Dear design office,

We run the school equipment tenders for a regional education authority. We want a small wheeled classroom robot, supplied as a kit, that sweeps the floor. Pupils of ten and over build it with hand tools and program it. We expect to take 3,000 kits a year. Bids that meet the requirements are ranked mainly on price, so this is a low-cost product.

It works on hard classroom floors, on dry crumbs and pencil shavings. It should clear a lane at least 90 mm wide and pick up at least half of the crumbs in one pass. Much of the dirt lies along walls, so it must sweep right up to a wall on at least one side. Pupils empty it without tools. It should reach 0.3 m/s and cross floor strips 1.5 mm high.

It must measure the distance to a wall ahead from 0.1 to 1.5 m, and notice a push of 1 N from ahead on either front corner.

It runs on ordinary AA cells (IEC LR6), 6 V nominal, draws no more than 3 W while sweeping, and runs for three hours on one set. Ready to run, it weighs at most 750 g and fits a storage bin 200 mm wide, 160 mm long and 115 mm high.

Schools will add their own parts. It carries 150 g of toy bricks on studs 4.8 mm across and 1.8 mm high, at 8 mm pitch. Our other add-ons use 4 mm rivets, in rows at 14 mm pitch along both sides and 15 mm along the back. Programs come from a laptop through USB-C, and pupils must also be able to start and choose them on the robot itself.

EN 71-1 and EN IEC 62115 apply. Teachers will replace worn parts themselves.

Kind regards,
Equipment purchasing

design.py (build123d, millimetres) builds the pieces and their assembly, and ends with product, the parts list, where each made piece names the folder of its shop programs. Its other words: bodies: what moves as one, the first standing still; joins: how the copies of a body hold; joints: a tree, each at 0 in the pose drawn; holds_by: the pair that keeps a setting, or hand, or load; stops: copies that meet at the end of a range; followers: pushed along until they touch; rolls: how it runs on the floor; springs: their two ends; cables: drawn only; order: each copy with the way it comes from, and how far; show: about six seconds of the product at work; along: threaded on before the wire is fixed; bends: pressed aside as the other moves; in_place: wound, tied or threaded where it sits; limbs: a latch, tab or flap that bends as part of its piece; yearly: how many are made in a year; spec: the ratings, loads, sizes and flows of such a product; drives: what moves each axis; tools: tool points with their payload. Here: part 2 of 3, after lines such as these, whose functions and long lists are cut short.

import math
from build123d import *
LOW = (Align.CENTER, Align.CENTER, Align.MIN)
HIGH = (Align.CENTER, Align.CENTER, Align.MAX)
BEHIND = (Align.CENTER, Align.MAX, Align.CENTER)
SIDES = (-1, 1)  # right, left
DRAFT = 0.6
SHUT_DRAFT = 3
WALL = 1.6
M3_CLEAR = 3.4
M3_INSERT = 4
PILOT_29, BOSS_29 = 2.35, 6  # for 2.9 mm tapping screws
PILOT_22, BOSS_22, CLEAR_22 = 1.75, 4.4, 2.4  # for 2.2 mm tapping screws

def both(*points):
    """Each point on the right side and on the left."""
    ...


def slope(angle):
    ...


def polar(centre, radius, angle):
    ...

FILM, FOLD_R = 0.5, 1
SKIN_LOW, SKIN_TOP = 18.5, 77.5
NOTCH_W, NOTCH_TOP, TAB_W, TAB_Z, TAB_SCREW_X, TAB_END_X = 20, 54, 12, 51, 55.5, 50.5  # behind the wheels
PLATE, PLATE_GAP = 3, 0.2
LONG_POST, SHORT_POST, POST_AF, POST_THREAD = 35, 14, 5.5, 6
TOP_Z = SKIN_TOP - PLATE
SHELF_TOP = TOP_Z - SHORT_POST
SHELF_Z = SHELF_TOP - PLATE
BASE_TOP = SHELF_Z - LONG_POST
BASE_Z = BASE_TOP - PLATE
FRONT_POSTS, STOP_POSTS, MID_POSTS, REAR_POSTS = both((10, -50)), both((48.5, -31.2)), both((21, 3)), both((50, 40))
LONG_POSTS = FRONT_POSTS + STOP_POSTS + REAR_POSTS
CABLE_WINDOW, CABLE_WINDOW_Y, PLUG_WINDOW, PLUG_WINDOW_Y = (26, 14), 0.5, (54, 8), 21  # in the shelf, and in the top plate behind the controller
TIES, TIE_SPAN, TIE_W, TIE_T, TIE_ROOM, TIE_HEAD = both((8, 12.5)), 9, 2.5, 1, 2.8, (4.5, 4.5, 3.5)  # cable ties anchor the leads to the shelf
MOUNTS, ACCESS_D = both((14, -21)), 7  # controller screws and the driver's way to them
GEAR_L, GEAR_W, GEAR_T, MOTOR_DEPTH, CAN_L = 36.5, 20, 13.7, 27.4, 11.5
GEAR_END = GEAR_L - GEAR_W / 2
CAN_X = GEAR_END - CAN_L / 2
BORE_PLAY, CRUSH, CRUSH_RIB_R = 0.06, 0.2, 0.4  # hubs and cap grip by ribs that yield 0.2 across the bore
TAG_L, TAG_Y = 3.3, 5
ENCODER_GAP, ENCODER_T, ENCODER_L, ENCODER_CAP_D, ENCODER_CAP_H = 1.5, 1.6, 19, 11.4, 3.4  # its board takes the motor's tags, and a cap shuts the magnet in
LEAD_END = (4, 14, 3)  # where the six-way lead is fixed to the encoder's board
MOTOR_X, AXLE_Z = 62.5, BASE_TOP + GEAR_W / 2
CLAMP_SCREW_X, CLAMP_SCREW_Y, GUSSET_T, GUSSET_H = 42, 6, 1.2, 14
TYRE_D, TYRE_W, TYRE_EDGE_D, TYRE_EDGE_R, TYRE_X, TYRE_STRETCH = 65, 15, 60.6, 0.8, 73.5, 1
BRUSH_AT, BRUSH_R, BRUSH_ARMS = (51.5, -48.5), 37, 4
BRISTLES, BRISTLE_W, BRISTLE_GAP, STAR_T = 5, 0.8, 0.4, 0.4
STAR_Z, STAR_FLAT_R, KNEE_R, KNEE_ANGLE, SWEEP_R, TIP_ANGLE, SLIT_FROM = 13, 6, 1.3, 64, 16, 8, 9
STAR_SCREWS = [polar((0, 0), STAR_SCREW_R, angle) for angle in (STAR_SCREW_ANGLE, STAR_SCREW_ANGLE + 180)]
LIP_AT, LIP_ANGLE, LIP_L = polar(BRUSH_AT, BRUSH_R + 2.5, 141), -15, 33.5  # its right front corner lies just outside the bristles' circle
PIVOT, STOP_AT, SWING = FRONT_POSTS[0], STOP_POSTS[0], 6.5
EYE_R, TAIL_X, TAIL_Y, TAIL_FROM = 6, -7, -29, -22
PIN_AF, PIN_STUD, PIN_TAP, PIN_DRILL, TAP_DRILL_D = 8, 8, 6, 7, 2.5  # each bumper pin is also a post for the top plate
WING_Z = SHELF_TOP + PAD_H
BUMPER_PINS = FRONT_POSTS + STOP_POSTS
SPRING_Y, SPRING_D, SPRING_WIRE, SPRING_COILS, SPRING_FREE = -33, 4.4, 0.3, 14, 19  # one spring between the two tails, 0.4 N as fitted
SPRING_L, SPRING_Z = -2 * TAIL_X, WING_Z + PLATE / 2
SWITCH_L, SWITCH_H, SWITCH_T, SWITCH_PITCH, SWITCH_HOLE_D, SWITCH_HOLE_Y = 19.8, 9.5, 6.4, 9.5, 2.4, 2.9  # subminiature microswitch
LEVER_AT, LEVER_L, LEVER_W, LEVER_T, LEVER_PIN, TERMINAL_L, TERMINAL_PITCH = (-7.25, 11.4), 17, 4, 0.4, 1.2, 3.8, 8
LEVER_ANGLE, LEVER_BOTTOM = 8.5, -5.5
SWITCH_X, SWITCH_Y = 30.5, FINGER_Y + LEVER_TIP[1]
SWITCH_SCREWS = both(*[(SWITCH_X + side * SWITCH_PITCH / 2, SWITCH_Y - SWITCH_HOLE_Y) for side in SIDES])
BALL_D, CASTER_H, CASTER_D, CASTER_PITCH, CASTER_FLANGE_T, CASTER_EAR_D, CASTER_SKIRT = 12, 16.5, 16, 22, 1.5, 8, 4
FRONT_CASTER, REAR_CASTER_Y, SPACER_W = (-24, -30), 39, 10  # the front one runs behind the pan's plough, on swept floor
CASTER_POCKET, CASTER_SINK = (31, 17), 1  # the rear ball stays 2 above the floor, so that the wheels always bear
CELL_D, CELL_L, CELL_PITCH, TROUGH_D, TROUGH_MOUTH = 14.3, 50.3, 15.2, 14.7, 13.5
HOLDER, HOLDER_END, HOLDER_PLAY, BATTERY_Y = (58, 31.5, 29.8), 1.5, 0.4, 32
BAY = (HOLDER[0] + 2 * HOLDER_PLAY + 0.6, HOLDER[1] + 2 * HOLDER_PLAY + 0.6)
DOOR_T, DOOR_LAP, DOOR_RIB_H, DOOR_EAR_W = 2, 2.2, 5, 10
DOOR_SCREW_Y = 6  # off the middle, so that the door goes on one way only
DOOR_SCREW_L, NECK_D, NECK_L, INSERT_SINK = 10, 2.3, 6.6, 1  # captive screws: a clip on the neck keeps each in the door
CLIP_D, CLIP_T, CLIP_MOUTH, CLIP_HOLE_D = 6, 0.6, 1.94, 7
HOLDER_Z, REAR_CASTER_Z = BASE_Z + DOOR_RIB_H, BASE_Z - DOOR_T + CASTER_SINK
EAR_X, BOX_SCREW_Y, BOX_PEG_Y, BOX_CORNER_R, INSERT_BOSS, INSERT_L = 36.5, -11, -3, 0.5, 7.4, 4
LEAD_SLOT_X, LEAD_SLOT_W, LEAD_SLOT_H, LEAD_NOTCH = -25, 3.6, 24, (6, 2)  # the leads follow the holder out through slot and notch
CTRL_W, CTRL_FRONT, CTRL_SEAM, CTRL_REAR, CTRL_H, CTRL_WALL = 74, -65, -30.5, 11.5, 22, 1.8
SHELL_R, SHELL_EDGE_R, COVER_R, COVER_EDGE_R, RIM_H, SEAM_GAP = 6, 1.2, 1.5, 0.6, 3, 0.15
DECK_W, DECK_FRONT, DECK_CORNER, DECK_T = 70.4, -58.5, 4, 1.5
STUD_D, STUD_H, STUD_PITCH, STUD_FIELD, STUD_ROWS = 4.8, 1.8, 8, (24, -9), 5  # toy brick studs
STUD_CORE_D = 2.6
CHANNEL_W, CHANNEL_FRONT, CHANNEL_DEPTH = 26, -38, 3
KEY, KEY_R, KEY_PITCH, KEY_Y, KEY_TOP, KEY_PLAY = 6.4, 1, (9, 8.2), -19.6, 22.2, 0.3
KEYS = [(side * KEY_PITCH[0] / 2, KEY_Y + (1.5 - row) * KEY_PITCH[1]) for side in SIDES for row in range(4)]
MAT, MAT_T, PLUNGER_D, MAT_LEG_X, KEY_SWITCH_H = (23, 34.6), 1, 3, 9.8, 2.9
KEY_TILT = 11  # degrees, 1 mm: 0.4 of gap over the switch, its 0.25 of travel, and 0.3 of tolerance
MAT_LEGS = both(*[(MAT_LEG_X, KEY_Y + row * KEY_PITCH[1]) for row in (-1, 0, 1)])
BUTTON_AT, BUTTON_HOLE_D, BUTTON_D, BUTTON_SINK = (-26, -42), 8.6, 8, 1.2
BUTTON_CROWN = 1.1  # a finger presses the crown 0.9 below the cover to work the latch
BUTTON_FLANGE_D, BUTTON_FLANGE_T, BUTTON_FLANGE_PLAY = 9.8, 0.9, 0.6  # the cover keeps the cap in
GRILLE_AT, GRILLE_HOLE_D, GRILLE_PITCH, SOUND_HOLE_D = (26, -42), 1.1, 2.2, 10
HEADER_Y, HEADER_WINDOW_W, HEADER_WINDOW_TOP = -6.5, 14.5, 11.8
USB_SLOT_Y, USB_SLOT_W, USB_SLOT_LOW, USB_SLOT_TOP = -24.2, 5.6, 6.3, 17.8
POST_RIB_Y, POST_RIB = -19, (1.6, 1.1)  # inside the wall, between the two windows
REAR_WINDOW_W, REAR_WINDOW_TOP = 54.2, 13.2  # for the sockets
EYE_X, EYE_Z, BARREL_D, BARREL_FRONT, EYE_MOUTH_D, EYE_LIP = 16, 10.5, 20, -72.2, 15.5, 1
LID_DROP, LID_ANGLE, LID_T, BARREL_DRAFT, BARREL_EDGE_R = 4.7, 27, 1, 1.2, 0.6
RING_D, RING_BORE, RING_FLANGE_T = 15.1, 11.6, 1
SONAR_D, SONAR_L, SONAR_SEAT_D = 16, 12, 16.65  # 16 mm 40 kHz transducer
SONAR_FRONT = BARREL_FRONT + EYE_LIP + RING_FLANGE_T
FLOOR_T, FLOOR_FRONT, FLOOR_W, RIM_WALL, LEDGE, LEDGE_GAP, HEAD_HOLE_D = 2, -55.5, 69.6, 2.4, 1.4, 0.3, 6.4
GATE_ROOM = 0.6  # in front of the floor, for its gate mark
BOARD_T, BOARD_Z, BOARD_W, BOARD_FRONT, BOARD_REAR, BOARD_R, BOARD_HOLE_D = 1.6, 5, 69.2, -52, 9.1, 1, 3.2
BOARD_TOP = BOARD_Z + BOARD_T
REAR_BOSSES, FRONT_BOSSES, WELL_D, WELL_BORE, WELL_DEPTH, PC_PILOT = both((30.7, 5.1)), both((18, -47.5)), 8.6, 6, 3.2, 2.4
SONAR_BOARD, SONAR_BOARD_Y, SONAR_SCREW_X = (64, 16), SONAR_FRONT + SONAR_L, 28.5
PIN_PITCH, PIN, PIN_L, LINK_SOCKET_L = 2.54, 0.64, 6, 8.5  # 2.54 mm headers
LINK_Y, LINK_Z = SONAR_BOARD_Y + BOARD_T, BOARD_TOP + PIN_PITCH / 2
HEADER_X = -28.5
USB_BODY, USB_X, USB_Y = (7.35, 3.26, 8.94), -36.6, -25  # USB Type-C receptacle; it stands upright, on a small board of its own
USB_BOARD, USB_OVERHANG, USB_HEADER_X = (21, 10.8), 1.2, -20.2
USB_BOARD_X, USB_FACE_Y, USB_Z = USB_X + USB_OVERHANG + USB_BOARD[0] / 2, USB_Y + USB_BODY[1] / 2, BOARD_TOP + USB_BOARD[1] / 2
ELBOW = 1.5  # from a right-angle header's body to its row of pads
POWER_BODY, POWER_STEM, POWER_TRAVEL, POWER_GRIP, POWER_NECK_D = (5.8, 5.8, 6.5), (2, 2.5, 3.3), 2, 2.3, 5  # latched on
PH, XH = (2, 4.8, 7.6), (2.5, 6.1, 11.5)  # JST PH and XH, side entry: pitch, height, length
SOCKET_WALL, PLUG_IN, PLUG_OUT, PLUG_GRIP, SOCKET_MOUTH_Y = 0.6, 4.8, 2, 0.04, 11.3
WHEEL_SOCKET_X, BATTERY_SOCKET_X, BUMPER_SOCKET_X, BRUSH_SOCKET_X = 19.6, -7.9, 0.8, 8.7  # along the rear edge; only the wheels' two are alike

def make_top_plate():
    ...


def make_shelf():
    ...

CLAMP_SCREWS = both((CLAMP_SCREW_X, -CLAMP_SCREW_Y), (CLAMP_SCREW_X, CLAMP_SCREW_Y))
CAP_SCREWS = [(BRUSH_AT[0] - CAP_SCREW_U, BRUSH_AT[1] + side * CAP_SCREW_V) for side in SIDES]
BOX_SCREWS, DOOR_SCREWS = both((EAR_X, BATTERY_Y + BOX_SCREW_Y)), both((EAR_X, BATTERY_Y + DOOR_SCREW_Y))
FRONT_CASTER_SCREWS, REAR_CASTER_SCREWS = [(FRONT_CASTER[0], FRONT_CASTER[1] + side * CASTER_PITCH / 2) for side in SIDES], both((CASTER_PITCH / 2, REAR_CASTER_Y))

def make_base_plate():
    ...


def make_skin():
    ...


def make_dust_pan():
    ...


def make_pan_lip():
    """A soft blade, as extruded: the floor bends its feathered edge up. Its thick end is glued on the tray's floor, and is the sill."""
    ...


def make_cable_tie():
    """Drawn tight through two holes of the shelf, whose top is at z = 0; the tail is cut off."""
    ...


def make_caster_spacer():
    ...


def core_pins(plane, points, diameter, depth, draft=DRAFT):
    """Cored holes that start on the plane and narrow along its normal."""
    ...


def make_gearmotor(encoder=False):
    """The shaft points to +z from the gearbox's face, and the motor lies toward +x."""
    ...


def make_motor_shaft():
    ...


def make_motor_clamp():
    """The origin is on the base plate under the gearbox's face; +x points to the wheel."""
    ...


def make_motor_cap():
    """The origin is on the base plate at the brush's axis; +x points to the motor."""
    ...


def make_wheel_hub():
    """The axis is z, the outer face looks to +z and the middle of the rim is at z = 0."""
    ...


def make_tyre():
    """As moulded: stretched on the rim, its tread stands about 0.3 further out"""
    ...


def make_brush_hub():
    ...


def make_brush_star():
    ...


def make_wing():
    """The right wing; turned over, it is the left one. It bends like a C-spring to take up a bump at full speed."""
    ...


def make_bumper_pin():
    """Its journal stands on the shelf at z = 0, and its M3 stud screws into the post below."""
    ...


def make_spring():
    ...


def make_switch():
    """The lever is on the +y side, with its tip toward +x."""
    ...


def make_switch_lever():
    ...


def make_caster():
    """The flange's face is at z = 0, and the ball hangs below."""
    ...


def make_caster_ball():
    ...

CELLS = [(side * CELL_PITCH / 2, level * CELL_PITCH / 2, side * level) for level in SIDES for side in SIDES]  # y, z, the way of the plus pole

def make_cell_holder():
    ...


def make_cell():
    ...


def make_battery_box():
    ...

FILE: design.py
def make_battery_door():
    """Its inner face is at z = 0."""
    bosses = both((CASTER_PITCH / 2, REAR_CASTER_Y - BATTERY_Y))
    with BuildPart() as door:
        with BuildSketch():
            RectangleRounded(BAY[0] + 2 * DOOR_LAP, BAY[1] + 2 * DOOR_LAP, PLATE)
            with Locations((0, DOOR_SCREW_Y)):
                SlotCenterToCenter(2 * EAR_X, DOOR_EAR_W)
        extrude(amount=-DOOR_T)
        with BuildSketch():
            RectangleRounded(BAY[0] - 0.6, BAY[1] - 0.6, PLATE / 2)
        extrude(amount=DOOR_RIB_H, taper=DRAFT)
        with BuildSketch(Plane.XY.offset(DOOR_RIB_H)):
            RectangleRounded(BAY[0] - 0.6 - 2 * GUSSET_T, BAY[1] - 0.6 - 2 * GUSSET_T, PLATE / 4)
        extrude(amount=-DOOR_RIB_H, taper=DRAFT, mode=Mode.SUBTRACT)
        with BuildSketch(), Locations((LEAD_SLOT_X, -BAY[1] / 2)):  # the rib can't pinch the leads
            Rectangle(LEAD_NOTCH[0], 2 * LEAD_NOTCH[1])
        extrude(amount=DOOR_RIB_H, taper=-SHUT_DRAFT, mode=Mode.SUBTRACT)
        with BuildSketch(), Locations((0, REAR_CASTER_Y - BATTERY_Y - WALL / 2)):
            RectangleRounded(CASTER_POCKET[0] + 2 * WALL, CASTER_POCKET[1] + WALL, WALL)
        extrude(amount=CASTER_SINK)
        with BuildSketch(Plane.XY.offset(-DOOR_T)), Locations((0, REAR_CASTER_Y - BATTERY_Y)):
            RectangleRounded(*CASTER_POCKET, CASTER_EAR_D / 2)
        extrude(amount=CASTER_SINK, mode=Mode.SUBTRACT)
        with BuildSketch(), Locations(*bosses):
            Circle(INSERT_BOSS / 2)
        extrude(amount=DOOR_RIB_H - 1, taper=DRAFT)
        with Locations(*bosses):
            Hole(M3_INSERT / 2)
        with Locations(*both((EAR_X, DOOR_SCREW_Y))):
            Hole(M3_CLEAR / 2)
    return door.part


# ---------------------------------------------------------------- controller
def deck_panel(grow=0.0):
    """The front of the cover, which lies in the shell's top."""
    x, front = DECK_W / 2 + grow, DECK_FRONT - grow
    with BuildSketch() as panel:
        Polygon((-x, CTRL_SEAM + 1), (-x, front + DECK_CORNER), (DECK_CORNER - x, front), (x - DECK_CORNER, front), (x, front + DECK_CORNER), (x, CTRL_SEAM + 1), align=None)
    return panel.sketch


def shell_outside():
    with BuildPart() as block:
        with BuildSketch(Plane.XZ.offset(-CTRL_SEAM)):
            Rectangle(CTRL_W, CTRL_H, align=(Align.CENTER, Align.MIN))
        extrude(amount=CTRL_SEAM - CTRL_FRONT, taper=DRAFT)
        fillet(block.faces().sort_by(Axis.Y)[0].edges().sort_by(Edge.length)[:2], SHELL_R)
        fillet(block.faces().sort_by(Axis.Z)[-1].edges().sort_by(Axis.Y)[:-1], SHELL_EDGE_R)
        with BuildSketch(Plane.XZ.offset(-CTRL_FRONT)), Locations(*both((EYE_X, EYE_Z))):
            Circle(BARREL_D / 2)
        extrude(amount=CTRL_FRONT - BARREL_FRONT + LID_T, taper=BARREL_DRAFT)
        fillet(block.edges().group_by(Axis.Y)[0], LID_T / 2)
        for side in SIDES:
            with BuildSketch(Plane.XZ.offset(-BARREL_FRONT)), Locations(Location((side * EYE_X, EYE_Z), side * LID_ANGLE)), Locations((0, LID_DROP)):
                Rectangle(BARREL_D + 2, BARREL_D, align=(Align.CENTER, Align.MAX))
            extrude(amount=LID_T, taper=-SHUT_DRAFT, mode=Mode.SUBTRACT)
        fillet(block.edges().filter_by(GeomType.CIRCLE).filter_by(lambda edge: abs(edge.arc_center.Y - BARREL_FRONT) < 0.01), BARREL_EDGE_R)
    return block.part


def shell_recess():
    """The cover's seat and the holes under it."""
    floor = CTRL_H - DECK_T
    with BuildPart() as recess:
        extrude(Plane.XY.offset(floor) * deck_panel(SEAM_GAP), DECK_T + 1, dir=(0, 0, 1))
        with BuildSketch(Plane.XY.offset(floor)):
            with Locations(*FRONT_BOSSES):
                Circle(BOSS_29 / 2 + SEAM_GAP)
            with Locations(BUTTON_AT):
                Circle(BUTTON_FLANGE_D / 2 + BUTTON_FLANGE_PLAY)
            with Locations((GRILLE_AT[0] + 1, GRILLE_AT[1] + 1)):
                Circle(SOUND_HOLE_D / 2 - 1)
            with Locations((0, CHANNEL_FRONT - CTRL_WALL - SEAM_GAP)):
                Rectangle(CHANNEL_W + 2 * (CTRL_WALL + SEAM_GAP), CTRL_SEAM - CHANNEL_FRONT + 2 * CTRL_WALL, align=(Align.CENTER, Align.MIN))
        extrude(amount=-2 * DECK_T)
    return recess.part


def make_controller_shell():
    depth, roof = CTRL_SEAM - CTRL_FRONT - CTRL_WALL, CTRL_H - 2 * DECK_T + 0.3
    inner = CTRL_W / 2 - CTRL_WALL
    with BuildPart() as room:
        with BuildSketch(Plane.XZ.offset(-CTRL_SEAM)), Locations((0, WALL - 0.2)):
            Rectangle(2 * inner, roof - WALL + 0.2, align=(Align.CENTER, Align.MIN))
        extrude(amount=depth, taper=DRAFT)
        fillet(room.faces().sort_by(Axis.Y)[0].edges().sort_by(Edge.length)[:2], SHELL_R - CTRL_WALL)
        with BuildSketch(Plane.XZ.offset(-CTRL_SEAM)), Locations((0, -1)):
            Rectangle(2 * inner, 1 + FLOOR_T, align=(Align.CENTER, Align.MIN))
        extrude(amount=CTRL_SEAM - FLOOR_FRONT + GATE_ROOM, taper=DRAFT)
        with BuildSketch(Plane.XZ.offset(-CTRL_SEAM)), Locations(*both((inner, FLOOR_T + LEDGE_GAP + LEDGE / 2))):
            Rectangle(2 * LEDGE, LEDGE)
        extrude(amount=depth, taper=-DRAFT, mode=Mode.SUBTRACT)
    with BuildPart() as shell:
        add(shell_outside())
        add(room.part, mode=Mode.SUBTRACT)
        with BuildSketch(Plane.XZ.offset(-CTRL_FRONT - CTRL_WALL)), Locations(*both((SONAR_SCREW_X, EYE_Z))):
            Circle(BOSS_22 / 2)
        extrude(amount=CTRL_FRONT + CTRL_WALL - SONAR_BOARD_Y, taper=DRAFT)
        add(core_pins(Plane.XZ.offset(-SONAR_BOARD_Y), both((SONAR_SCREW_X, EYE_Z)), PILOT_22, SONAR_BOARD_Y - CTRL_FRONT - 1.3), mode=Mode.SUBTRACT)
        add(core_pins(Plane.XZ.offset(-CTRL_FRONT - CTRL_WALL), both((EYE_X, EYE_Z)), SONAR_SEAT_D, CTRL_FRONT + CTRL_WALL - BARREL_FRONT - EYE_LIP, BARREL_DRAFT), mode=Mode.SUBTRACT)
        add(core_pins(Plane.XZ.offset(-BARREL_FRONT - EYE_LIP), both((EYE_X, EYE_Z)), EYE_MOUTH_D, EYE_LIP, BARREL_DRAFT), mode=Mode.SUBTRACT)
        add(shell_recess(), mode=Mode.SUBTRACT)
    return shell.part


def cover_outside():
    with BuildPart() as block:
        with BuildSketch(Plane.XY.offset(RIM_H)) as plan:
            with Locations((0, CTRL_SEAM + SEAM_GAP)):
                Rectangle(CTRL_W, CTRL_REAR - CTRL_SEAM - SEAM_GAP, align=(Align.CENTER, Align.MIN))
            fillet(plan.vertices().group_by(Axis.Y)[-1], COVER_R)
        extrude(amount=CTRL_H - RIM_H, taper=DRAFT)
        fillet(block.faces().sort_by(Axis.Z)[-1].edges().sort_by(Axis.Y)[1:], COVER_EDGE_R)
        extrude(Plane.XY.offset(CTRL_H - DECK_T) * deck_panel(), DECK_T, dir=(0, 0, 1))
    return block.part


def key_channel(grow=0.0):
    """The trough between the stud fields, or with grow the skin round it."""
    with BuildPart() as channel:
        with BuildSketch(Plane.XY.offset(CTRL_H - CHANNEL_DEPTH - grow)), Locations((0, CHANNEL_FRONT - grow)):
            Rectangle(CHANNEL_W + 2 * grow, CTRL_REAR - CHANNEL_FRONT + (0 if grow else 1), align=(Align.CENTER, Align.MIN))
        extrude(amount=CHANNEL_DEPTH)
    return channel.part


STUDS = [(side * (STUD_FIELD[0] + column * STUD_PITCH / 2), STUD_FIELD[1] + (row - (STUD_ROWS - 1) / 2) * STUD_PITCH) for side in SIDES for column in SIDES for row in range(STUD_ROWS)]
GRILLE = [GRILLE_AT, *[polar(GRILLE_AT, ring * GRILLE_PITCH, k * 60 / ring) for ring in (1, 2) for k in range(6 * ring)]]


def make_controller_cover():
    roof = CTRL_H - DECK_T
    with BuildPart() as cover:
        add(cover_outside())
        with BuildSketch(Plane.XY.offset(RIM_H)), Locations((0, CTRL_REAR - CTRL_WALL)):
            Rectangle(CTRL_W - 2 * CTRL_WALL, CTRL_REAR - CTRL_SEAM, align=(Align.CENTER, Align.MAX))
        extrude(amount=roof - RIM_H, taper=DRAFT, mode=Mode.SUBTRACT)
        with BuildSketch(Plane.XY.offset(roof)), Locations((CTRL_WALL - CTRL_W / 2, POST_RIB_Y)):
            Rectangle(2 * POST_RIB[0], POST_RIB[1] + 0.2)
        extrude(amount=BOARD_TOP + 0.4 - roof, taper=DRAFT)
        add(key_channel(DECK_T))
        add(key_channel(), mode=Mode.SUBTRACT)
        with BuildSketch(Plane.XY.offset(roof)), Locations(*FRONT_BOSSES, *REAR_BOSSES):
            Circle(BOSS_29 / 2)
        extrude(amount=BOARD_TOP - roof, taper=DRAFT)
        with BuildSketch(Plane.XY.offset(BOARD_TOP)), Locations(*FRONT_BOSSES, *REAR_BOSSES):
            Circle(PC_PILOT / 2)
        extrude(amount=roof - BOARD_TOP, taper=DRAFT, mode=Mode.SUBTRACT)
        with Locations(*[(x, y, CTRL_H) for x, y in STUDS]):
            Cylinder(STUD_D / 2, STUD_H, align=LOW)
        with Locations(*[(x, y, roof) for x, y in STUDS if min(math.dist((x, y), boss) for boss in REAR_BOSSES) > BOSS_29]):
            Cylinder(STUD_CORE_D / 2, STUD_H, align=LOW, mode=Mode.SUBTRACT)
        with BuildSketch(Plane.XY.offset(CTRL_H)):
            with Locations(*KEYS):
                RectangleRounded(KEY + 2 * KEY_PLAY, KEY + 2 * KEY_PLAY, KEY_R + KEY_PLAY)
            with Locations(BUTTON_AT):
                Circle(BUTTON_HOLE_D / 2)
            with Locations(*GRILLE):
                Circle(GRILLE_HOLE_D / 2)
        extrude(amount=-CHANNEL_DEPTH - DECK_T, mode=Mode.SUBTRACT)
        with BuildSketch(Plane.YZ.offset(-CTRL_W / 2)):
            for y, width, top in ((HEADER_Y, HEADER_WINDOW_W, HEADER_WINDOW_TOP), (USB_SLOT_Y, USB_SLOT_W, USB_SLOT_TOP)):
                with Locations((y, RIM_H)):
                    Trapezoid(width + 2 * (top - RIM_H) * slope(1), top - RIM_H, 89, align=(Align.CENTER, Align.MIN))
        extrude(amount=CTRL_WALL + 1, mode=Mode.SUBTRACT)
        with BuildSketch(Plane.XZ.offset(-CTRL_REAR)), Locations((0, RIM_H)):
            Trapezoid(REAR_WINDOW_W + 2 * (REAR_WINDOW_TOP - RIM_H) * slope(1), REAR_WINDOW_TOP - RIM_H, 89, align=(Align.CENTER, Align.MIN))
        extrude(amount=CTRL_WALL + 0.4, mode=Mode.SUBTRACT)
    return cover.part


def make_controller_base():
    with BuildPart() as base:
        with BuildSketch() as plan:
            with Locations((0, CTRL_SEAM + SEAM_GAP)):
                Rectangle(CTRL_W, CTRL_REAR - CTRL_SEAM - SEAM_GAP, align=(Align.CENTER, Align.MIN))
            fillet(plan.vertices().group_by(Axis.Y)[-1], COVER_R)
        extrude(amount=RIM_H)
        with Locations((0, CTRL_REAR - RIM_WALL, FLOOR_T)):
            Box(CTRL_W - 2 * RIM_WALL, CTRL_W, RIM_H, align=(Align.CENTER, Align.MAX, Align.MIN), mode=Mode.SUBTRACT)
        with Locations((0, FLOOR_FRONT)):
            Box(FLOOR_W, CTRL_SEAM - FLOOR_FRONT + 1, FLOOR_T, align=(Align.CENTER, Align.MIN, Align.MIN))
        with BuildSketch(Plane.XY.offset(RIM_H)):
            with Locations((-CTRL_W / 2, USB_SLOT_Y)):
                Rectangle(CTRL_WALL, USB_SLOT_W, align=(Align.MIN, Align.CENTER))
            with Locations((0, CTRL_REAR)):
                Rectangle(REAR_WINDOW_W - 2 * SEAM_GAP, CTRL_WALL, align=(Align.CENTER, Align.MAX))
        extrude(amount=USB_SLOT_LOW - RIM_H, taper=DRAFT)
        with Locations(*[(x, y, FLOOR_T) for x, y in FRONT_BOSSES + REAR_BOSSES]):
            Cylinder(WELL_D / 2, BOARD_Z - FLOOR_T, align=LOW)
        with Locations(*MOUNTS):
            Cylinder(INSERT_BOSS / 2, INSERT_L, align=LOW)
            Hole(M3_INSERT / 2)
        with BuildSketch(), Locations(*FRONT_BOSSES, *REAR_BOSSES):
            Circle(WELL_BORE / 2)
        extrude(amount=WELL_DEPTH, taper=DRAFT, mode=Mode.SUBTRACT)
        with Locations(*FRONT_BOSSES, *REAR_BOSSES):
            Hole(BOARD_HOLE_D / 2)
        with Locations(*FRONT_POSTS, *MID_POSTS):
            Hole(HEAD_HOLE_D / 2)
    return base.part


MAT_Z = CTRL_H - CHANNEL_DEPTH - DECK_T - MAT_T


def make_key_mat():
    with BuildPart() as mat:
        with BuildSketch(Plane.XY.offset(MAT_Z)), Locations((0, KEY_Y)):
            RectangleRounded(*MAT, KEY_R)
        extrude(amount=MAT_T)
        with BuildSketch(Plane.XY.offset(MAT_Z + MAT_T)), Locations(*KEYS):
            RectangleRounded(KEY, KEY, KEY_R)
        extrude(amount=KEY_TOP - MAT_Z - MAT_T, taper=DRAFT)
        fillet(mat.edges().group_by(Axis.Z)[-1], 0.4)
        for spots, foot in ((KEYS, BOARD_TOP + KEY_SWITCH_H), (MAT_LEGS, BOARD_TOP)):
            with BuildSketch(Plane.XY.offset(MAT_Z)), Locations(*spots):
                Circle(PLUNGER_D / 2)
            extrude(amount=foot - MAT_Z, taper=DRAFT)
    return mat.part


def make_eye_ring():
    """It looks to +z; the flange stands on z = 0."""
    with BuildPart() as ring:
        Cylinder(SONAR_D / 2, RING_FLANGE_T, align=LOW)
        Cylinder(RING_D / 2, RING_FLANGE_T + EYE_LIP - 0.1, align=LOW)
        with Locations((RING_D / 2 + 0.1, 0)):  # a flat for the gate's mark
            Box(SONAR_D, SONAR_D, RING_FLANGE_T, align=(Align.MIN, Align.CENTER, Align.MIN), mode=Mode.SUBTRACT)
        Hole(RING_BORE / 2)
    return ring.part


POWER_CAP_Z = BOARD_TOP + POWER_BODY[2] + POWER_STEM[2] - POWER_GRIP
POWER_CAP_H = CTRL_H - BUTTON_SINK - POWER_CAP_Z
POWER_FLANGE_Z = POWER_CAP_H - DECK_T - 0.2 - BUTTON_FLANGE_T


def make_power_cap():
    with BuildPart() as cap:
        with BuildSketch(Plane.XZ):
            with BuildLine():
                side = Polyline((0, POWER_CAP_H + BUTTON_CROWN), (0, POWER_FLANGE_Z), (BUTTON_D / 2, POWER_FLANGE_Z), (BUTTON_D / 2, POWER_CAP_H))
                TangentArc(side @ 0, side @ 1, tangent=(1, 0))
            make_face()
        revolve()
        with Locations((0, 0, POWER_FLANGE_Z)):
            Cylinder(BUTTON_FLANGE_D / 2, BUTTON_FLANGE_T, align=LOW)
        with BuildSketch(Plane.XY.offset(POWER_FLANGE_Z)):
            Circle(POWER_NECK_D / 2)
        extrude(amount=-POWER_FLANGE_Z, taper=DRAFT)
        with BuildSketch():
            Rectangle(POWER_STEM[0] + BORE_PLAY, POWER_STEM[1] + BORE_PLAY)
            with PolarLocations((POWER_STEM[0] - CRUSH) / 2 + CRUSH_RIB_R, 2):
                RegularPolygon(CRUSH_RIB_R, 3, rotation=180, mode=Mode.SUBTRACT)
        extrude(amount=POWER_GRIP, mode=Mode.SUBTRACT)
        add(core_pins(Plane.XY, [(0, 0)], WALL, POWER_CAP_H + BUTTON_CROWN - WALL), mode=Mode.SUBTRACT)
    return cap.part


def make_main_board():
    with BuildPart() as board:
        with BuildSketch(), Locations((0, (BOARD_FRONT + BOARD_REAR) / 2)):
            RectangleRounded(BOARD_W, BOARD_REAR - BOARD_FRONT, BOARD_R)
        extrude(amount=BOARD_T)
        with Locations(*FRONT_BOSSES, *REAR_BOSSES):
            Hole(BOARD_HOLE_D / 2)
    return board.part


def make_sonar_board():
    """The transducers sit on its underside."""
    with BuildPart() as board:
        with BuildSketch():
            RectangleRounded(*SONAR_BOARD, BOARD_R)
        extrude(amount=BOARD_T)
        with Locations(*both((SONAR_SCREW_X, 0))):
            Hole(CLEAR_22 / 2)
    return board.part


def make_usb_board():
    with BuildPart() as board:
        with BuildSketch():
            RectangleRounded(*USB_BOARD, BOARD_R)
        extrude(amount=BOARD_T)
    return board.part


def make_transducer():
    with BuildPart() as can:
        Cylinder(SONAR_D / 2, SONAR_L, align=LOW)
        with Locations((0, 0, SONAR_L)):
            Hole(SONAR_D / 2 - 1.7, 4)
        with Locations((0, 0, SONAR_L - 4)):
            Cone(1.5, 3.8, 2.4, align=LOW)
        with Locations((0, 0, SONAR_L - 1.6)):
            Cone(1, 3.4, 1.4, align=HIGH, mode=Mode.SUBTRACT)
    return can.part


def make_power_switch():
    with BuildPart() as body:
        Box(*POWER_BODY, align=LOW)
        with Locations((0, 0, POWER_BODY[2])):
            Box(POWER_STEM[0] + 0.1, POWER_STEM[1] + 0.1, POWER_TRAVEL + 3, align=HIGH, mode=Mode.SUBTRACT)
    return body.part


def make_power_plunger():
    with BuildPart() as plunger:
        with Locations((0, 0, POWER_BODY[2] + POWER_STEM[2])):
            Box(POWER_STEM[0], POWER_STEM[1], POWER_STEM[2] + BUTTON_SINK + 3, align=HIGH)
    return plunger.part


def make_usb_socket():
    """Its mouth looks to -x from the origin."""
    with BuildPart() as socket:
        with BuildSketch(Plane.YZ):
            RectangleRounded(*USB_BODY[1:], 1)
        extrude(amount=USB_BODY[0])
        with BuildSketch(Plane.YZ):
            SlotOverall(8.34, 2.56, rotation=90)
            Rectangle(0.7, 6.7, mode=Mode.SUBTRACT)
        extrude(amount=6.2, mode=Mode.SUBTRACT)
    return socket.part


def make_pin_header(columns, rows):
    """The pins point to +z."""
    with BuildPart() as header:
        Box(columns * PIN_PITCH, rows * PIN_PITCH, PIN_PITCH, align=LOW)
        with GridLocations(PIN_PITCH, PIN_PITCH, columns, rows):
            Box(PIN, PIN, PIN_PITCH + PIN_L, align=LOW)
    return header.part


def make_usb_header():
    """A right-angle header on z = 0, without its tails in the two boards"""
    with BuildPart() as header:
        Box(4 * PIN_PITCH, PIN_PITCH, PIN_PITCH, align=LOW)
        with GridLocations(PIN_PITCH, 0, 4, 1):
            Box(PIN, PIN, PIN_PITCH + ELBOW + PIN / 2, align=LOW)
            with Locations((0, 0, PIN_PITCH + ELBOW)):
                Box(PIN, PIN_PITCH / 2, PIN, align=(Align.CENTER, Align.MIN, Align.CENTER))
    return header.part


def make_link_socket():
    with BuildPart() as socket:
        Box(4 * PIN_PITCH, PIN_PITCH, LINK_SOCKET_L, align=LOW)
        with GridLocations(PIN_PITCH, 0, 4, 1):
            Box(PIN, PIN, PIN_L + 0.5, align=LOW, mode=Mode.SUBTRACT)
    return socket.part


def socket_length(series, ways):
    return (ways + 1) * series[0]


def make_socket(series, ways):
    """It stands on z = 0 with its mouth at y = 0, open to +y, and has a keyway in its top."""
    _, height, length = series
    with BuildPart() as socket, Locations((0, 0, height / 2)):
        Box(socket_length(series, ways), length, height, align=BEHIND)
        Box(socket_length(series, ways) - 2 * SOCKET_WALL, PLUG_IN, height - 2 * SOCKET_WALL, align=BEHIND, mode=Mode.SUBTRACT)
        Box(1.6, PLUG_IN, height, align=(Align.CENTER, Align.MAX, Align.MIN), mode=Mode.SUBTRACT)
    return socket.part


def make_plug(series, ways):
    _, height, _ = series
    with BuildPart() as plug, Locations((0, 0, height / 2)):
        Box(socket_length(series, ways) - 2 * SOCKET_WALL, PLUG_IN, height - 2 * SOCKET_WALL + PLUG_GRIP, align=BEHIND)
        Box(1.4, PLUG_IN, height / 2, align=(Align.CENTER, Align.MAX, Align.MIN))
        Box(socket_length(series, ways), PLUG_OUT, height, align=(Align.CENTER, Align.MIN, Align.CENTER))
    return plug.part


# ---------------------------------------------------------------- fasteners
def make_screw(d, length, head_d, head_h, point=0.0):
    """A pan-head screw with a cross recess; a tapping screw has a point."""
    tip = point or 0.12 * d
    with BuildPart() as screw:
        with BuildSketch(Plane.XZ):
            Polygon((0, head_h), (0, -length), (0.1 * d if point else d / 2 - tip, -length), (d / 2, tip - length), (d / 2, 0),
                    (head_d / 2, 0), (head_d / 2, 0.45 * head_h), (0.3 * head_d, head_h), align=None)
        revolve()
        with Locations((0, 0, head_h)), PolarLocations(0, 2, angular_range=180):
            Box(0.5 * head_d, 0.12 * head_d, 0.6 * head_h, align=HIGH, mode=Mode.SUBTRACT)
    return screw.part


def make_door_screw():
    screw = make_screw(3, DOOR_SCREW_L, 5.6, 2.4)
    with BuildPart() as captive:
        add(screw)
        Cylinder(2, NECK_L, align=HIGH, mode=Mode.SUBTRACT)
        Cylinder(NECK_D / 2, NECK_L, align=HIGH)
    return captive.part


def make_clip():
    with BuildPart() as clip:
        Cylinder(CLIP_D / 2, CLIP_T, align=LOW)
        Hole(NECK_D / 2)
        Box(CLIP_D, CLIP_MOUTH, CLIP_T, align=(Align.MIN, Align.CENTER, Align.MIN), mode=Mode.SUBTRACT)
    return clip.part


def make_insert(d, length):
    with BuildPart() as insert:
        Cylinder((d + 1) / 2, length, align=HIGH)
        Hole(d / 2)
    return insert.part


def make_nut(d, across, height):
    with BuildPart() as nut:
        with BuildSketch():
            RegularPolygon(across / 2, 6, major_radius=False)
        extrude(amount=height)
        Hole(d / 2)
    return nut.part


def make_post(length, male):
    with BuildPart() as post:
        with BuildSketch():
            RegularPolygon(POST_AF / 2, 6, major_radius=False)
        extrude(amount=length)
        with Locations((0, 0, length)):
            Hole(1.5, POST_THREAD + 1)
        if male:
            Cylinder(1.5, POST_THREAD, align=HIGH)
        else:
            Hole(1.5, POST_THREAD + 1)
    return post.part


def down(points, z):
    """Places for screws that point down."""
    return [Location((x, y, z)) for x, y in points]


def up(points, z):
    """Places for screws that point up."""
    return [Location((x, y, z), (180, 0, 0)) for x, y in points]


def outward(side, x):
    """On the axle, with z pointing out of the robot and x pointing forward."""
    return Location(Plane((side * x, 0, AXLE_Z), x_dir=(0, -1, 0), z_dir=(side, 0, 0)))


def forward(x, y, z):
    return Location((x, y, SKIN_TOP + z), (90, 0, 0))


def rearward(x, y, z):
    return Location((x, y, SKIN_TOP + z), (-90, 0, 0))


def at_rear(x):
    """A socket's mouth on the main board."""
    return Location((x, SOCKET_MOUTH_Y, SKIN_TOP + BOARD_TOP))


if __name__ == "__main__":
    m3x6, m3x8, m3x12, m2x12 = make_screw(3, 6, 5.6, 2.4), make_screw(3, 8, 5.6, 2.4), make_screw(3, 12, 5.6, 2.4), make_screw(2, 12, 4, 1.6)
    tap_long, tap_short = make_screw(2.9, 9.5, 5.5, 2.4, 2.3), make_screw(2.9, 6.5, 5.5, 2.4, 2.3)
    tap_sonar, tap_star = make_screw(2.2, 6.5, 4.2, 1.8, 1.8), make_screw(2.2, 4.5, 4.2, 1.8, 1.8)
    m3_nut, m2_nut, insert = make_nut(3, POST_AF, 2.4), make_nut(2, 4, 1.6), make_insert(3, INSERT_L)
    door_screw, clip, tie = make_door_screw(), make_clip(), make_cable_tie()
    long_post, short_post = make_post(LONG_POST, False), make_post(SHORT_POST, True)
    wheel_motor, shaft, clamp, hub, tyre = make_gearmotor(encoder=True), make_motor_shaft(), make_motor_clamp(), make_wheel_hub(), make_tyre()
    wing, pin, switch, lever = make_wing(), make_bumper_pin(), make_switch(), make_switch_lever()
    caster, ball, cell, ring, transducer = make_caster(), make_caster_ball(), make_cell(), make_eye_ring(), make_transducer()
    wheel_socket, wheel_plug = make_socket(PH, 6), make_plug(PH, 6)
    controller = Location((0, 0, SKIN_TOP))
    brush_motor = Location(Plane((*BRUSH_AT, BASE_TOP), x_dir=(-1, 0, 0), z_dir=(0, 0, -1)))
    switches = [Location((-SWITCH_X, SWITCH_Y, SHELF_TOP + SWITCH_T / 2), (0, 0, 180)), Location((SWITCH_X, SWITCH_Y, SHELF_TOP + SWITCH_T / 2), (180, 0, 0))]
    caster_tops = [Location((*FRONT_CASTER, BASE_Z - PLATE), 90), Location((0, REAR_CASTER_Y, REAR_CASTER_Z))]
    holder_z = HOLDER_Z + HOLDER[2] / 2
    assembly = Compound(children=[
        Location((0, 0, BASE_Z)) * make_base_plate(),  # Base plate-1
        Location((0, 0, SHELF_Z)) * make_shelf(),  # Shelf-1
        Location((0, 0, TOP_Z)) * make_top_plate(),  # Top plate-1
        Location((0, 0, 0)) * make_skin(),  # Skin-1
        *[place * long_post for place in down(LONG_POSTS, BASE_TOP)],  # Long post
        *[place * short_post for place in down(REAR_POSTS + MID_POSTS, SHELF_TOP)],  # Short post
        *[place * m3_nut for place in up(MID_POSTS, SHELF_Z)],  # Post nut
        *[place * m3x8 for place in up(LONG_POSTS, BASE_Z) + down(FRONT_POSTS + MID_POSTS, SKIN_TOP)],  # Post screw
        *[place * tie for place in down(TIES, SHELF_TOP)],  # Cable tie
        *[place * tap_short for place in down(both((TAB_SCREW_X, 0)), TAB_Z + FILM)],  # Skin screw
        *[outward(side, MOTOR_X) * wheel_motor for side in SIDES],  # Wheel motor
        *[outward(side, MOTOR_X) * shaft for side in SIDES],  # Wheel motor shaft
        *[Location((side * MOTOR_X, 0, BASE_TOP), (0, 0, 90 - 90 * side)) * clamp for side in SIDES],  # Motor clamp
        *[place * tap_long for place in up(CLAMP_SCREWS + CAP_SCREWS + BOX_SCREWS, BASE_Z)],  # Clamp screw
        *[outward(side, TYRE_X) * hub for side in SIDES],  # Wheel hub
        *[outward(side, TYRE_X) * tyre for side in SIDES],  # Tyre
        brush_motor * make_gearmotor(),  # Brush motor-1
        brush_motor * shaft,  # Brush motor shaft-1

        Location((*BRUSH_AT, BASE_TOP), (0, 0, 180)) * make_motor_cap(),  # Motor cap-1
        Location((*BRUSH_AT, STAR_Z + STAR_T)) * make_brush_hub(),  # Brush hub-1
        Location((*BRUSH_AT, STAR_Z)) * make_brush_star(),  # Brush star-1
        *[Location(BRUSH_AT) * place * tap_star for place in up(STAR_SCREWS, STAR_Z)],  # Brush screw
        Location((0, 0, 0)) * make_dust_pan(),  # Dust pan-1
        Location(LIP_AT, LIP_ANGLE) * make_pan_lip(),  # Pan lip-1
        Location((0, 0, WING_Z)) * wing,  # Bumper wing-1
        Location((0, 0, WING_Z + PLATE), (0, 180, 0)) * wing,  # Bumper wing-2
        *[place * pin for place in down(BUMPER_PINS, SHELF_TOP)],  # Bumper pin
        Location((TAIL_X, SPRING_Y, SPRING_Z), (0, 90, 0)) * make_spring(),  # Bumper spring-1
        *[place * switch for place in switches],  # Bumper switch
        *[place * lever for place in switches],  # Switch lever
        *[place * m2x12 for place in down(SWITCH_SCREWS, SHELF_TOP + SWITCH_T)],  # Switch screw
        *[place * m2_nut for place in up(SWITCH_SCREWS, SHELF_Z)],  # Switch nut
        caster_tops[0] * make_caster_spacer(),  # Caster spacer-1
        *[top * caster for top in caster_tops],  # Caster
        *[Pos(top.position) * Pos(Z=BALL_D / 2 - CASTER_H) * ball for top in caster_tops],  # Caster ball
        *[place * m3x12 for place in up(FRONT_CASTER_SCREWS, BASE_Z - PLATE - CASTER_FLANGE_T)],  # Front caster screw
        *[place * m3_nut for place in down(FRONT_CASTER_SCREWS, BASE_TOP)],  # Caster nut
        *[place * m3x6 for place in up(REAR_CASTER_SCREWS, REAR_CASTER_Z - CASTER_FLANGE_T)],  # Rear caster screw
        Location((0, BATTERY_Y, BASE_TOP)) * make_battery_box(),  # Battery box-1
        Location((0, BATTERY_Y, BASE_Z)) * make_battery_door(),  # Battery door-1
        *[place * insert for place in up(DOOR_SCREWS, BASE_TOP + INSERT_SINK) + up(REAR_CASTER_SCREWS, REAR_CASTER_Z) + up(MOUNTS, SKIN_TOP)],  # Boss insert
        *[place * door_screw for place in up(DOOR_SCREWS, BASE_Z - DOOR_T)],  # Door screw
        *[Location((x, y, BASE_Z), -90) * clip for x, y in DOOR_SCREWS],  # Door clip
        Location((0, BATTERY_Y, holder_z)) * make_cell_holder(),  # Cell holder-1
        *[Location((-way * CELL_L / 2, BATTERY_Y + y, holder_z + z), (0, 90 * way, 0)) * cell for y, z, way in CELLS],  # Cell
        controller * make_controller_base(),  # Controller base-1
        controller * make_controller_shell(),  # Controller shell-1
        controller * make_controller_cover(),  # Controller cover-1
        controller * make_key_mat(),  # Key mat-1
        *[place * tap_long for place in up(FRONT_BOSSES + REAR_BOSSES, SKIN_TOP + WELL_DEPTH)],  # Controller screw
        *[place * m3x6 for place in up(MOUNTS, TOP_Z)],  # Mount screw
        Location((0, 0, SKIN_TOP + BOARD_Z)) * make_main_board(),  # Main board-1
        rearward(0, SONAR_BOARD_Y, EYE_Z) * make_sonar_board(),  # Sonar board-1
        *[rearward(side * SONAR_SCREW_X, LINK_Y, EYE_Z) * tap_sonar for side in SIDES],  # Sonar screw
        *[forward(side * EYE_X, SONAR_BOARD_Y, EYE_Z) * transducer for side in SIDES],  # Transducer
        *[forward(side * EYE_X, SONAR_FRONT, EYE_Z) * ring for side in SIDES],  # Eye ring
        rearward(0, LINK_Y, LINK_Z) * make_pin_header(4, 1),  # Link header-1
        rearward(0, LINK_Y + PIN_PITCH, LINK_Z) * make_link_socket(),  # Link socket-1
        Location(Plane((HEADER_X + PIN_PITCH, HEADER_Y, SKIN_TOP + BOARD_TOP + PIN_PITCH), x_dir=(0, 1, 0), z_dir=(-1, 0, 0))) * make_pin_header(3, 2),  # Expansion header-1
        forward(USB_BOARD_X, USB_FACE_Y + BOARD_T, USB_Z) * make_usb_board(),  # USB board-1
        Location((USB_X, USB_Y, SKIN_TOP + USB_Z)) * make_usb_socket(),  # USB socket-1
        Location((USB_HEADER_X, USB_FACE_Y - PIN_PITCH / 2, SKIN_TOP + BOARD_TOP)) * make_usb_header(),  # USB header-1
        Location((*BUTTON_AT, SKIN_TOP + BOARD_TOP)) * make_power_switch(),  # Power switch-1
        Location((*BUTTON_AT, SKIN_TOP + BOARD_TOP)) * make_power_plunger(),  # Power plunger-1
        Location((*BUTTON_AT, SKIN_TOP + POWER_CAP_Z)) * make_power_cap(),  # Power cap-1
        *[at_rear(side * WHEEL_SOCKET_X) * wheel_socket for side in SIDES],  # Wheel socket
        *[at_rear(side * WHEEL_SOCKET_X) * wheel_plug for side in SIDES],  # Wheel plug
        at_rear(BATTERY_SOCKET_X) * make_socket(XH, 2),  # Battery socket-1
        at_rear(BATTERY_SOCKET_X) * make_plug(XH, 2),  # Battery plug-1
        at_rear(BUMPER_SOCKET_X) * make_socket(PH, 3),  # Bumper socket-1
        at_rear(BUMPER_SOCKET_X) * make_plug(PH, 3),  # Bumper plug-1
        at_rear(BRUSH_SOCKET_X) * make_socket(PH, 2),  # Brush socket-1
        at_rear(BRUSH_SOCKET_X) * make_plug(PH, 2),  # Brush plug-1
    ])


def copies(name, count, first=1):
    return [f"{name}-{number}" for number in range(first, first + count)]


def made(name, material, finish, **more):
    return {name: {"folder": name.lower().replace(" ", "_"), "material": material, "finish": finish, **more}}


def bought(names, what, **more):
    return {name: {"bought": what, **more} for name in names.split(", ")}


def m3(start, end, male=False):
    return {"male": male, "d": 3, "pitch": 0.5, "from": [0, 0, start], "to": [0, 0, end]}


def lead(points, start, end, finish, d=1.2):
    ways = [[start], *[[] for _ in points[2:]], [end]]
    return {"d": d, "finish": finish, "through": [["frame", list(point), *way] for point, way in zip(points, ways)]}


UP, DOWN, FRONT, REAR = [0, 0, 1], [0, 0, -1], [0, -1, 0], [0, 1, 0]
POLES = ((-1, "red plastic"), (1, "black plastic"))


def from_plug(x, series=PH):
    """Out of a plug at the back of the controller, in a bow that a finger can reach, and down through the top plate."""
    z = SKIN_TOP + BOARD_TOP + series[1] / 2
    return [(x, SOCKET_MOUTH_Y + PLUG_OUT, z), (x, PLUG_WINDOW_Y - 1.5, z - 2), (x, PLUG_WINDOW_Y + 1, SKIN_TOP), (x, PLUG_WINDOW_Y + 2, TOP_Z - 4)]


def through_tie(x, height):
    """Forward along the shelf under a cable tie, and down through the shelf's window."""
    y, z = TIES[0][1], SHELF_TOP + height
    return [(x, y + 7, z + 1.5), (x, y + 2, z), (x, y - 3, z), (x, CABLE_WINDOW_Y + 3, SHELF_Z), (x, CABLE_WINDOW_Y + 2, SHELF_Z - 6)]


def wheel_leads(side):
    """A six-way ribbon: two cores for the motor, and beside them four for its encoder, drawn as one"""
    x, y = side * (MOTOR_X - MOTOR_DEPTH - ENCODER_GAP - ENCODER_T - LEAD_END[2] / 2), ENCODER_L - GEAR_END
    return [lead([*from_plug(side * WHEEL_SOCKET_X + pin * PH[0]), *through_tie(side * TIES[1][0] + pin, 0.7), (side * 16, 4, AXLE_Z + 6 + side * pin), (x - side * 5, 1, AXLE_Z + side * pin), (x, y, AXLE_Z + side * pin)],
                 REAR, FRONT, finish, 1) for pin, finish in ((2.5, "red plastic"), (1.5, "black plastic"), (-1, "grey plastic"))]


def bumper_leads():
    """A wire to each switch's normally open terminal, and one to the left switch's common, which is looped on to the right one's."""
    z, tip, common = SHELF_TOP + SWITCH_T / 2, SWITCH_Y + TERMINAL_L, SWITCH_X - TERMINAL_PITCH
    signals = [lead([*from_plug(BUMPER_SOCKET_X + side * PH[0]), (side * 8, 24, z + 5), (side * 22, 19, z + 2), (side * SWITCH_X, 6, z), (side * SWITCH_X, tip, z)], REAR, FRONT, "yellow plastic") for side in SIDES]
    return [*signals,
            lead([*from_plug(BUMPER_SOCKET_X), (0, 15, z + 4), (3, 3, z + 3), (13, -3, z + 1.5), (common - 4, tip + 0.5, z + 1), (common - 0.3, tip - 1, z + 0.7)], REAR, [1, -0.3, 0], "black plastic"),
            lead([(common - 0.3, tip - 1, z - 0.7), (12, tip - 2, z - 1.5), (-12, tip - 2, z - 1.5), (0.3 - common, tip - 1, z - 0.7)], [-1, 0, 0], [-1, 0, 0], "black plastic")]


def brush_leads():
    tag_x, tag_z = BRUSH_AT[0] - CAN_X, BASE_TOP + MOTOR_DEPTH + TAG_L / 2
    return [lead([*from_plug(BRUSH_SOCKET_X + pole), *through_tie(TIES[1][0] - 2 + 0.7 * pole, 2), (4 + pole, -4, AXLE_Z + 8), (4 + pole, -17, AXLE_Z + 6), (8 + pole, -31, AXLE_Z + 11), (15 + pole, -39, tag_z - 2),
                  (tag_x - 8, BRUSH_AT[1] + pole * TAG_Y + 1, tag_z), (tag_x - 0.75, BRUSH_AT[1] + pole * TAG_Y, tag_z)], REAR, [1, 0, 0], finish) for pole, finish in POLES]


def battery_leads():
    """Below their tie they are long enough for the holder to come right out of its box."""
    front, z = BATTERY_Y - HOLDER[1] / 2, HOLDER_Z + 17
    return [lead([*from_plug(BATTERY_SOCKET_X - XH[0] / 2 * pole, XH), *through_tie(TIES[0][0] + 2 - 0.8 * pole, 2.05), (-4 - pole, -8, AXLE_Z + 8), (-4 - pole, -6, BASE_TOP + 7), (-6 - pole, 6, BASE_TOP + 8), (-12, 9, z - 4 - pole),
                  (LEAD_SLOT_X + 5, 8, z - pole), (LEAD_SLOT_X, front - 4, z - pole), (LEAD_SLOT_X, front, z - pole)], REAR, REAR, finish, 1.4) for pole, finish in POLES]


WHEEL_MOTOR = "mini plastic DC gear motor 120:1, offset 3 mm D output, 4.5 V 120 rpm, 0.8 A stall, with capped magnetic encoder 12 CPR and 6-way lead"
BRUSH_MOTOR = "mini plastic DC gear motor 120:1, offset 3 mm D output, 4.5 V 120 rpm, 0.8 A stall"
MICROSWITCH = "subminiature lever microswitch 20 x 10 x 6.4, 30 V 0.1 A, 0.16 N"
CASTER = "ball caster, 12 mm ball, 16.5 mm high"
POWER_SWITCH = "self-locking push switch 5.8 x 5.8, 30 V 0.1 A"
PLUGS = [("Wheel", 1), ("Wheel", 2), ("Battery", 1), ("Bumper", 1), ("Brush", 1)]
NAMED_SIDES = (("right", -1, 1), ("left", 1, 2))  # name, side, number of the copy


def put(names, way, travel):
    return {"put": names, "from": way, "travel": travel}


def aside(name, *steps):
    return {"group": name, "steps": list(steps)}


product = {
    "name": "Wheeled floor-sweeping robot, classroom toy kit",
    "yearly": 3000,
    "pieces": {
        **made("Base plate", "PC", "clear"),
        **made("Shelf", "PC", "clear"),
        **made("Top plate", "PC", "clear"),
        **made("Skin", "PP", "white plastic", flexible=True),
        **made("Dust pan", "ABS", "white plastic"),
        **made("Pan lip", "rubber EPDM", "black rubber"),
        **made("Caster spacer", "PC", "clear"),
        **made("Motor clamp", "ABS", "#d2d2d2 plastic"),
        **made("Motor cap", "ABS", "#d2d2d2 plastic"),
        **made("Wheel hub", "acetal (POM)", "#d2d2d2 plastic"),
        **made("Tyre", "rubber NR", "black rubber"),
        **made("Brush hub", "acetal (POM)", "white plastic"),
        **made("Brush star", "PET", "white plastic", flexible=True),
        **made("Bumper wing", "PC", "clear"),
        **made("Bumper pin", "brass C360", "brass", threads=[m3(-1.5, -PIN_STUD, True), m3(SHORT_POST, SHORT_POST - PIN_TAP)]),
        **made("Bumper spring", "spring steel", "steel"),
        **made("Battery box", "ABS", "#d2d2d2 plastic"),
        **made("Battery door", "ABS", "#d2d2d2 plastic"),
        **made("Controller base", "PC", "clear"),
        **made("Controller cover", "PC", "clear"),
        **made("Controller shell", "ABS", "#858585 plastic"),
        **made("Key mat", "silicone", "#1482d2 plastic"),
        **made("Eye ring", "ABS", "white plastic"),
        **made("Power cap", "ABS", "#858585 plastic"),
        **made("Main board", "FR4", "green plastic"),
        **made("Sonar board", "FR4", "green plastic"),
        **made("USB board", "FR4", "green plastic"),
        **bought("Wheel motor", WHEEL_MOTOR, finish="black plastic", material="ABS", grams=20.5),
        **bought("Wheel motor shaft", WHEEL_MOTOR, finish="steel", material="steel", grams=1),
        **bought("Brush motor", BRUSH_MOTOR, finish="black plastic", material="ABS", grams=18.5),
        **bought("Brush motor shaft", BRUSH_MOTOR, finish="steel", material="steel", grams=1),
        **bought("Bumper switch", MICROSWITCH, finish="black plastic", material="PBT-GF30", grams=1.5),
        **bought("Switch lever", MICROSWITCH, finish="steel", material="stainless steel 304", grams=0.2),
        **bought("Caster", CASTER, finish="black plastic", material="acetal (POM)", grams=2.6),
        **bought("Caster ball", CASTER, finish="white plastic", material="PA6", grams=1),
        **bought("Power switch", POWER_SWITCH, finish="black plastic", material="PA6", grams=0.4),
        **bought("Power plunger", POWER_SWITCH, finish="white plastic", material="acetal (POM)", grams=0.1),
        **bought("Transducer", "ultrasonic transducer 40 kHz, 16 mm (one sender, one receiver)", finish="black plastic", material="aluminium", grams=2.2),
        **bought("Cell holder", "battery holder 4 x AA, 2 x 2, with leads and a 1.5 A resettable fuse between its cells, 6 V 2.4 Ah", finish="black plastic", material="PP", grams=14),
        **bought("Cell", "CELL AA", grams=23),
        **bought("Link header", "board-to-board connector, pin header 1 x 4, 2.54 mm", finish="black plastic", material="brass", grams=0.3),
        **bought("Link socket", "board-to-board connector, right-angle socket strip 1 x 4, 2.54 mm", finish="black plastic", material="phosphor bronze", grams=0.4),
        **bought("Expansion header", "right-angle pin header 2 x 3, 2.54 mm, gold plated", finish="brass", material="brass", grams=0.5),
        **bought("USB socket", "USB Type-C receptacle GCT USB4105, USB 2.0", finish="blackened steel", material="stainless steel 304", grams=0.7),
        **bought("USB header", "board-to-board connector, right-angle pin header 1 x 4, 2.54 mm", finish="black plastic", material="brass", grams=0.3),
        **bought("Wheel socket", "JST S6B-PH-K socket, 2 A", finish="white plastic", material="PA6", grams=0.4),
        **bought("Wheel plug", "JST PHR-6 plug, 2 A", finish="white plastic", material="PA6", grams=0.3),
        **bought("Bumper socket", "JST S3B-PH-K socket, 2 A", finish="white plastic", material="PA6", grams=0.25),
        **bought("Bumper plug", "JST PHR-3 plug, 2 A", finish="white plastic", material="PA6", grams=0.15),
        **bought("Brush socket", "JST S2B-PH-K socket, 2 A", finish="white plastic", material="PA6", grams=0.2),
        **bought("Brush plug", "JST PHR-2 plug, 2 A", finish="white plastic", material="PA6", grams=0.1),
        **bought("Battery socket", "JST S2B-XH-A socket, 3 A", finish="white plastic", material="PA6", grams=0.3),
        **bought("Battery plug", "JST XHP-2 plug, 3 A", finish="white plastic", material="PA6", grams=0.2),
        **bought("Cable tie", "cable tie 2.5 x 100", finish="white plastic", material="PA6", grams=0.15, flexible=True),
        **bought("Long post", "hexagon standoff M3 x 35, female-female, nickel plated", finish="nickel", material="brass", grams=6.9,
                 threads=[m3(0, POST_THREAD + 1), m3(LONG_POST, LONG_POST - POST_THREAD - 1)]),
        **bought("Short post", "hexagon standoff M3 x 14, male-female, nickel plated", finish="nickel", material="brass", grams=3,
                 threads=[m3(0, -POST_THREAD, True), m3(SHORT_POST, SHORT_POST - POST_THREAD - 1)]),
        **bought("Door screw", "captive pan head screw M3 x 10, neck 2.3", finish="zinc steel", material="steel", grams=0.8, threads=[m3(-NECK_L, -DOOR_SCREW_L, True)]),
        **bought("Door clip", "DIN6799 2.3"),
        **bought("Post screw", "ISO7045 M3x8"),
        **bought("Front caster screw", "ISO7045 M3x12"),
        **bought("Rear caster screw, Mount screw", "ISO7045 M3x6"),
        **bought("Switch screw", "ISO7045 M2x12"),
        **bought("Clamp screw, Controller screw", "TAPPING 2.9x9.5"),
        **bought("Skin screw", "TAPPING 2.9x6.5"),
        **bought("Sonar screw", "TAPPING 2.2x6.5"),
        **bought("Brush screw", "TAPPING 2.2x4.5"),
        **bought("Post nut, Caster nut", "ISO4032 M3"),
        **bought("Switch nut", "ISO4032 M2"),
        **bought("Boss insert", "INSERT M3x4"),
    },
    "bodies": {
        "frame": ["Base plate-1"],
        **{f"{name} wheel": [f"Wheel motor shaft-{n}", f"Wheel hub-{n}", f"Tyre-{n}"] for name, _, n in NAMED_SIDES},
        "brush": ["Brush motor shaft-1", "Brush hub-1", "Brush star-1", *copies("Brush screw", 2)],
        **{f"{name} bumper": [f"Bumper wing-{n}"] for name, _, n in NAMED_SIDES},
        **{f"{name} lever": [f"Switch lever-{n}"] for name, _, n in NAMED_SIDES},
        "front ball": ["Caster ball-1"],
        "rear ball": ["Caster ball-2"],
        "power button": ["Power plunger-1", "Power cap-1"],
    },
    "joins": [
        *[[f"Wheel hub-{n}", f"Wheel motor shaft-{n}", "press"] for n in (1, 2)],
        *[[f"Tyre-{n}", f"Wheel hub-{n}", "press"] for n in (1, 2)],  # stretched on, with its rib in the groove
        ["Brush hub-1", "Brush motor shaft-1", "press"],
        ["Power cap-1", "Power plunger-1", "press"],
        ["Pan lip-1", "Dust pan-1", "glue"],
        ["Dust pan-1", "Base plate-1", "snap"],
        *[[f"Door clip-{n}", f"Door screw-{n}", "snap"] for n in (1, 2)],
        *[[tie, "Shelf-1", "tie"] for tie in copies("Cable tie", 2)],
        # The knurled inserts are set hot in moulded bosses
        *[[f"Boss insert-{2 * k + n}", host, "press"] for k, host in enumerate(("Battery box-1", "Battery door-1", "Controller base-1")) for n in (1, 2)],
        *[[part, "Sonar board-1", "solder"] for part in (*copies("Transducer", 2), "Link header-1")],
        *[[part, "USB board-1", "solder"] for part in ("USB socket-1", "USB header-1")],
        *[[part, "Main board-1", "solder"] for part in ("Link socket-1", "Expansion header-1", "USB header-1", "Power switch-1", *[f"{kind} socket-{n}" for kind, n in PLUGS])],
        # The plugs hold by their contacts and friction locks, and pull out by hand
        *[[f"{kind} plug-{n}", f"{kind} socket-{n}", "press"] for kind, n in PLUGS],
        *[[cell, "Cell holder-1", "snap"] for cell in copies("Cell", 4)],  # the holder's coil contacts press on them too
    ],
    "joints": [
        *[{"name": f"{name} wheel", "type": "hinge", "on": "frame", "moves": f"{name} wheel", "at": [side * MOTOR_X, 0, AXLE_Z], "axis": [1, 0, 0]} for name, side, _ in NAMED_SIDES],
        {"name": "brush", "type": "hinge", "on": "frame", "moves": "brush", "at": [*BRUSH_AT, BASE_TOP], "axis": DOWN},
        *[{"name": f"{name} bumper", "type": "hinge", "on": "frame", "moves": f"{name} bumper", "at": [-side * PIVOT[0], PIVOT[1], SPRING_Z], "axis": [0, 0, side], "range": [0, SWING]}
          for name, side, _ in NAMED_SIDES],
        # With the wing taken out, a lever springs 8 degrees further back
        *[{"name": f"{name} lever", "type": "hinge", "on": "frame", "moves": f"{name} lever", "axis": [0, 0, side], "range": [0, LEVER_ANGLE - LEVER_BOTTOM],
           "at": [side * (SWITCH_X + LEVER_AT[0]), SWITCH_Y - LEVER_AT[1], SHELF_TOP + SWITCH_T / 2]} for name, side, _ in NAMED_SIDES],
        {"name": "front caster", "type": "hinge", "on": "frame", "moves": "front ball", "at": [*FRONT_CASTER, BALL_D / 2], "axis": [1, 0, 0]},
        {"name": "rear caster", "type": "hinge", "on": "frame", "moves": "rear ball", "at": [0, REAR_CASTER_Y, REAR_CASTER_Z - CASTER_H + BALL_D / 2], "axis": [1, 0, 0]},
        # 0 is latched on; off, the cap stands flush with the cover.
        {"name": "power button", "type": "slide", "on": "frame", "moves": "power button", "at": [*BUTTON_AT, SKIN_TOP + BOARD_TOP + POWER_BODY[2]], "axis": DOWN,
         "range": [-BUTTON_SINK, POWER_TRAVEL - BUTTON_SINK], "holds_by": ["Power switch-1", "Power plunger-1"]},
    ],
    "stops": [{"joint": f"{name} bumper", "at": end, "between": [f"Bumper wing-{n}", f"Bumper pin-{n + 2}"]} for name, _, n in NAMED_SIDES for end in (0, SWING)],
    "followers": [{"joint": f"{name} lever", "between": [f"Switch lever-{n}", f"Bumper wing-{n}"], "toward": -1} for name, _, n in NAMED_SIDES],
    "limbs": [{"name": f"key {n}", "of": "Key mat-1", "box": [[x - KEY / 2 - KEY_PLAY, y - KEY / 2 - KEY_PLAY, BOARD_TOP], [x + KEY / 2 + KEY_PLAY, y + KEY / 2 + KEY_PLAY, KEY_TOP + 1]],
               "at": [math.copysign(MAT_LEG_X, x), y, SKIN_TOP + MAT_Z], "axis": [0, -math.copysign(1, x), 0], "range": [0, KEY_TILT]} for n, (x, y) in enumerate(KEYS, 1)],
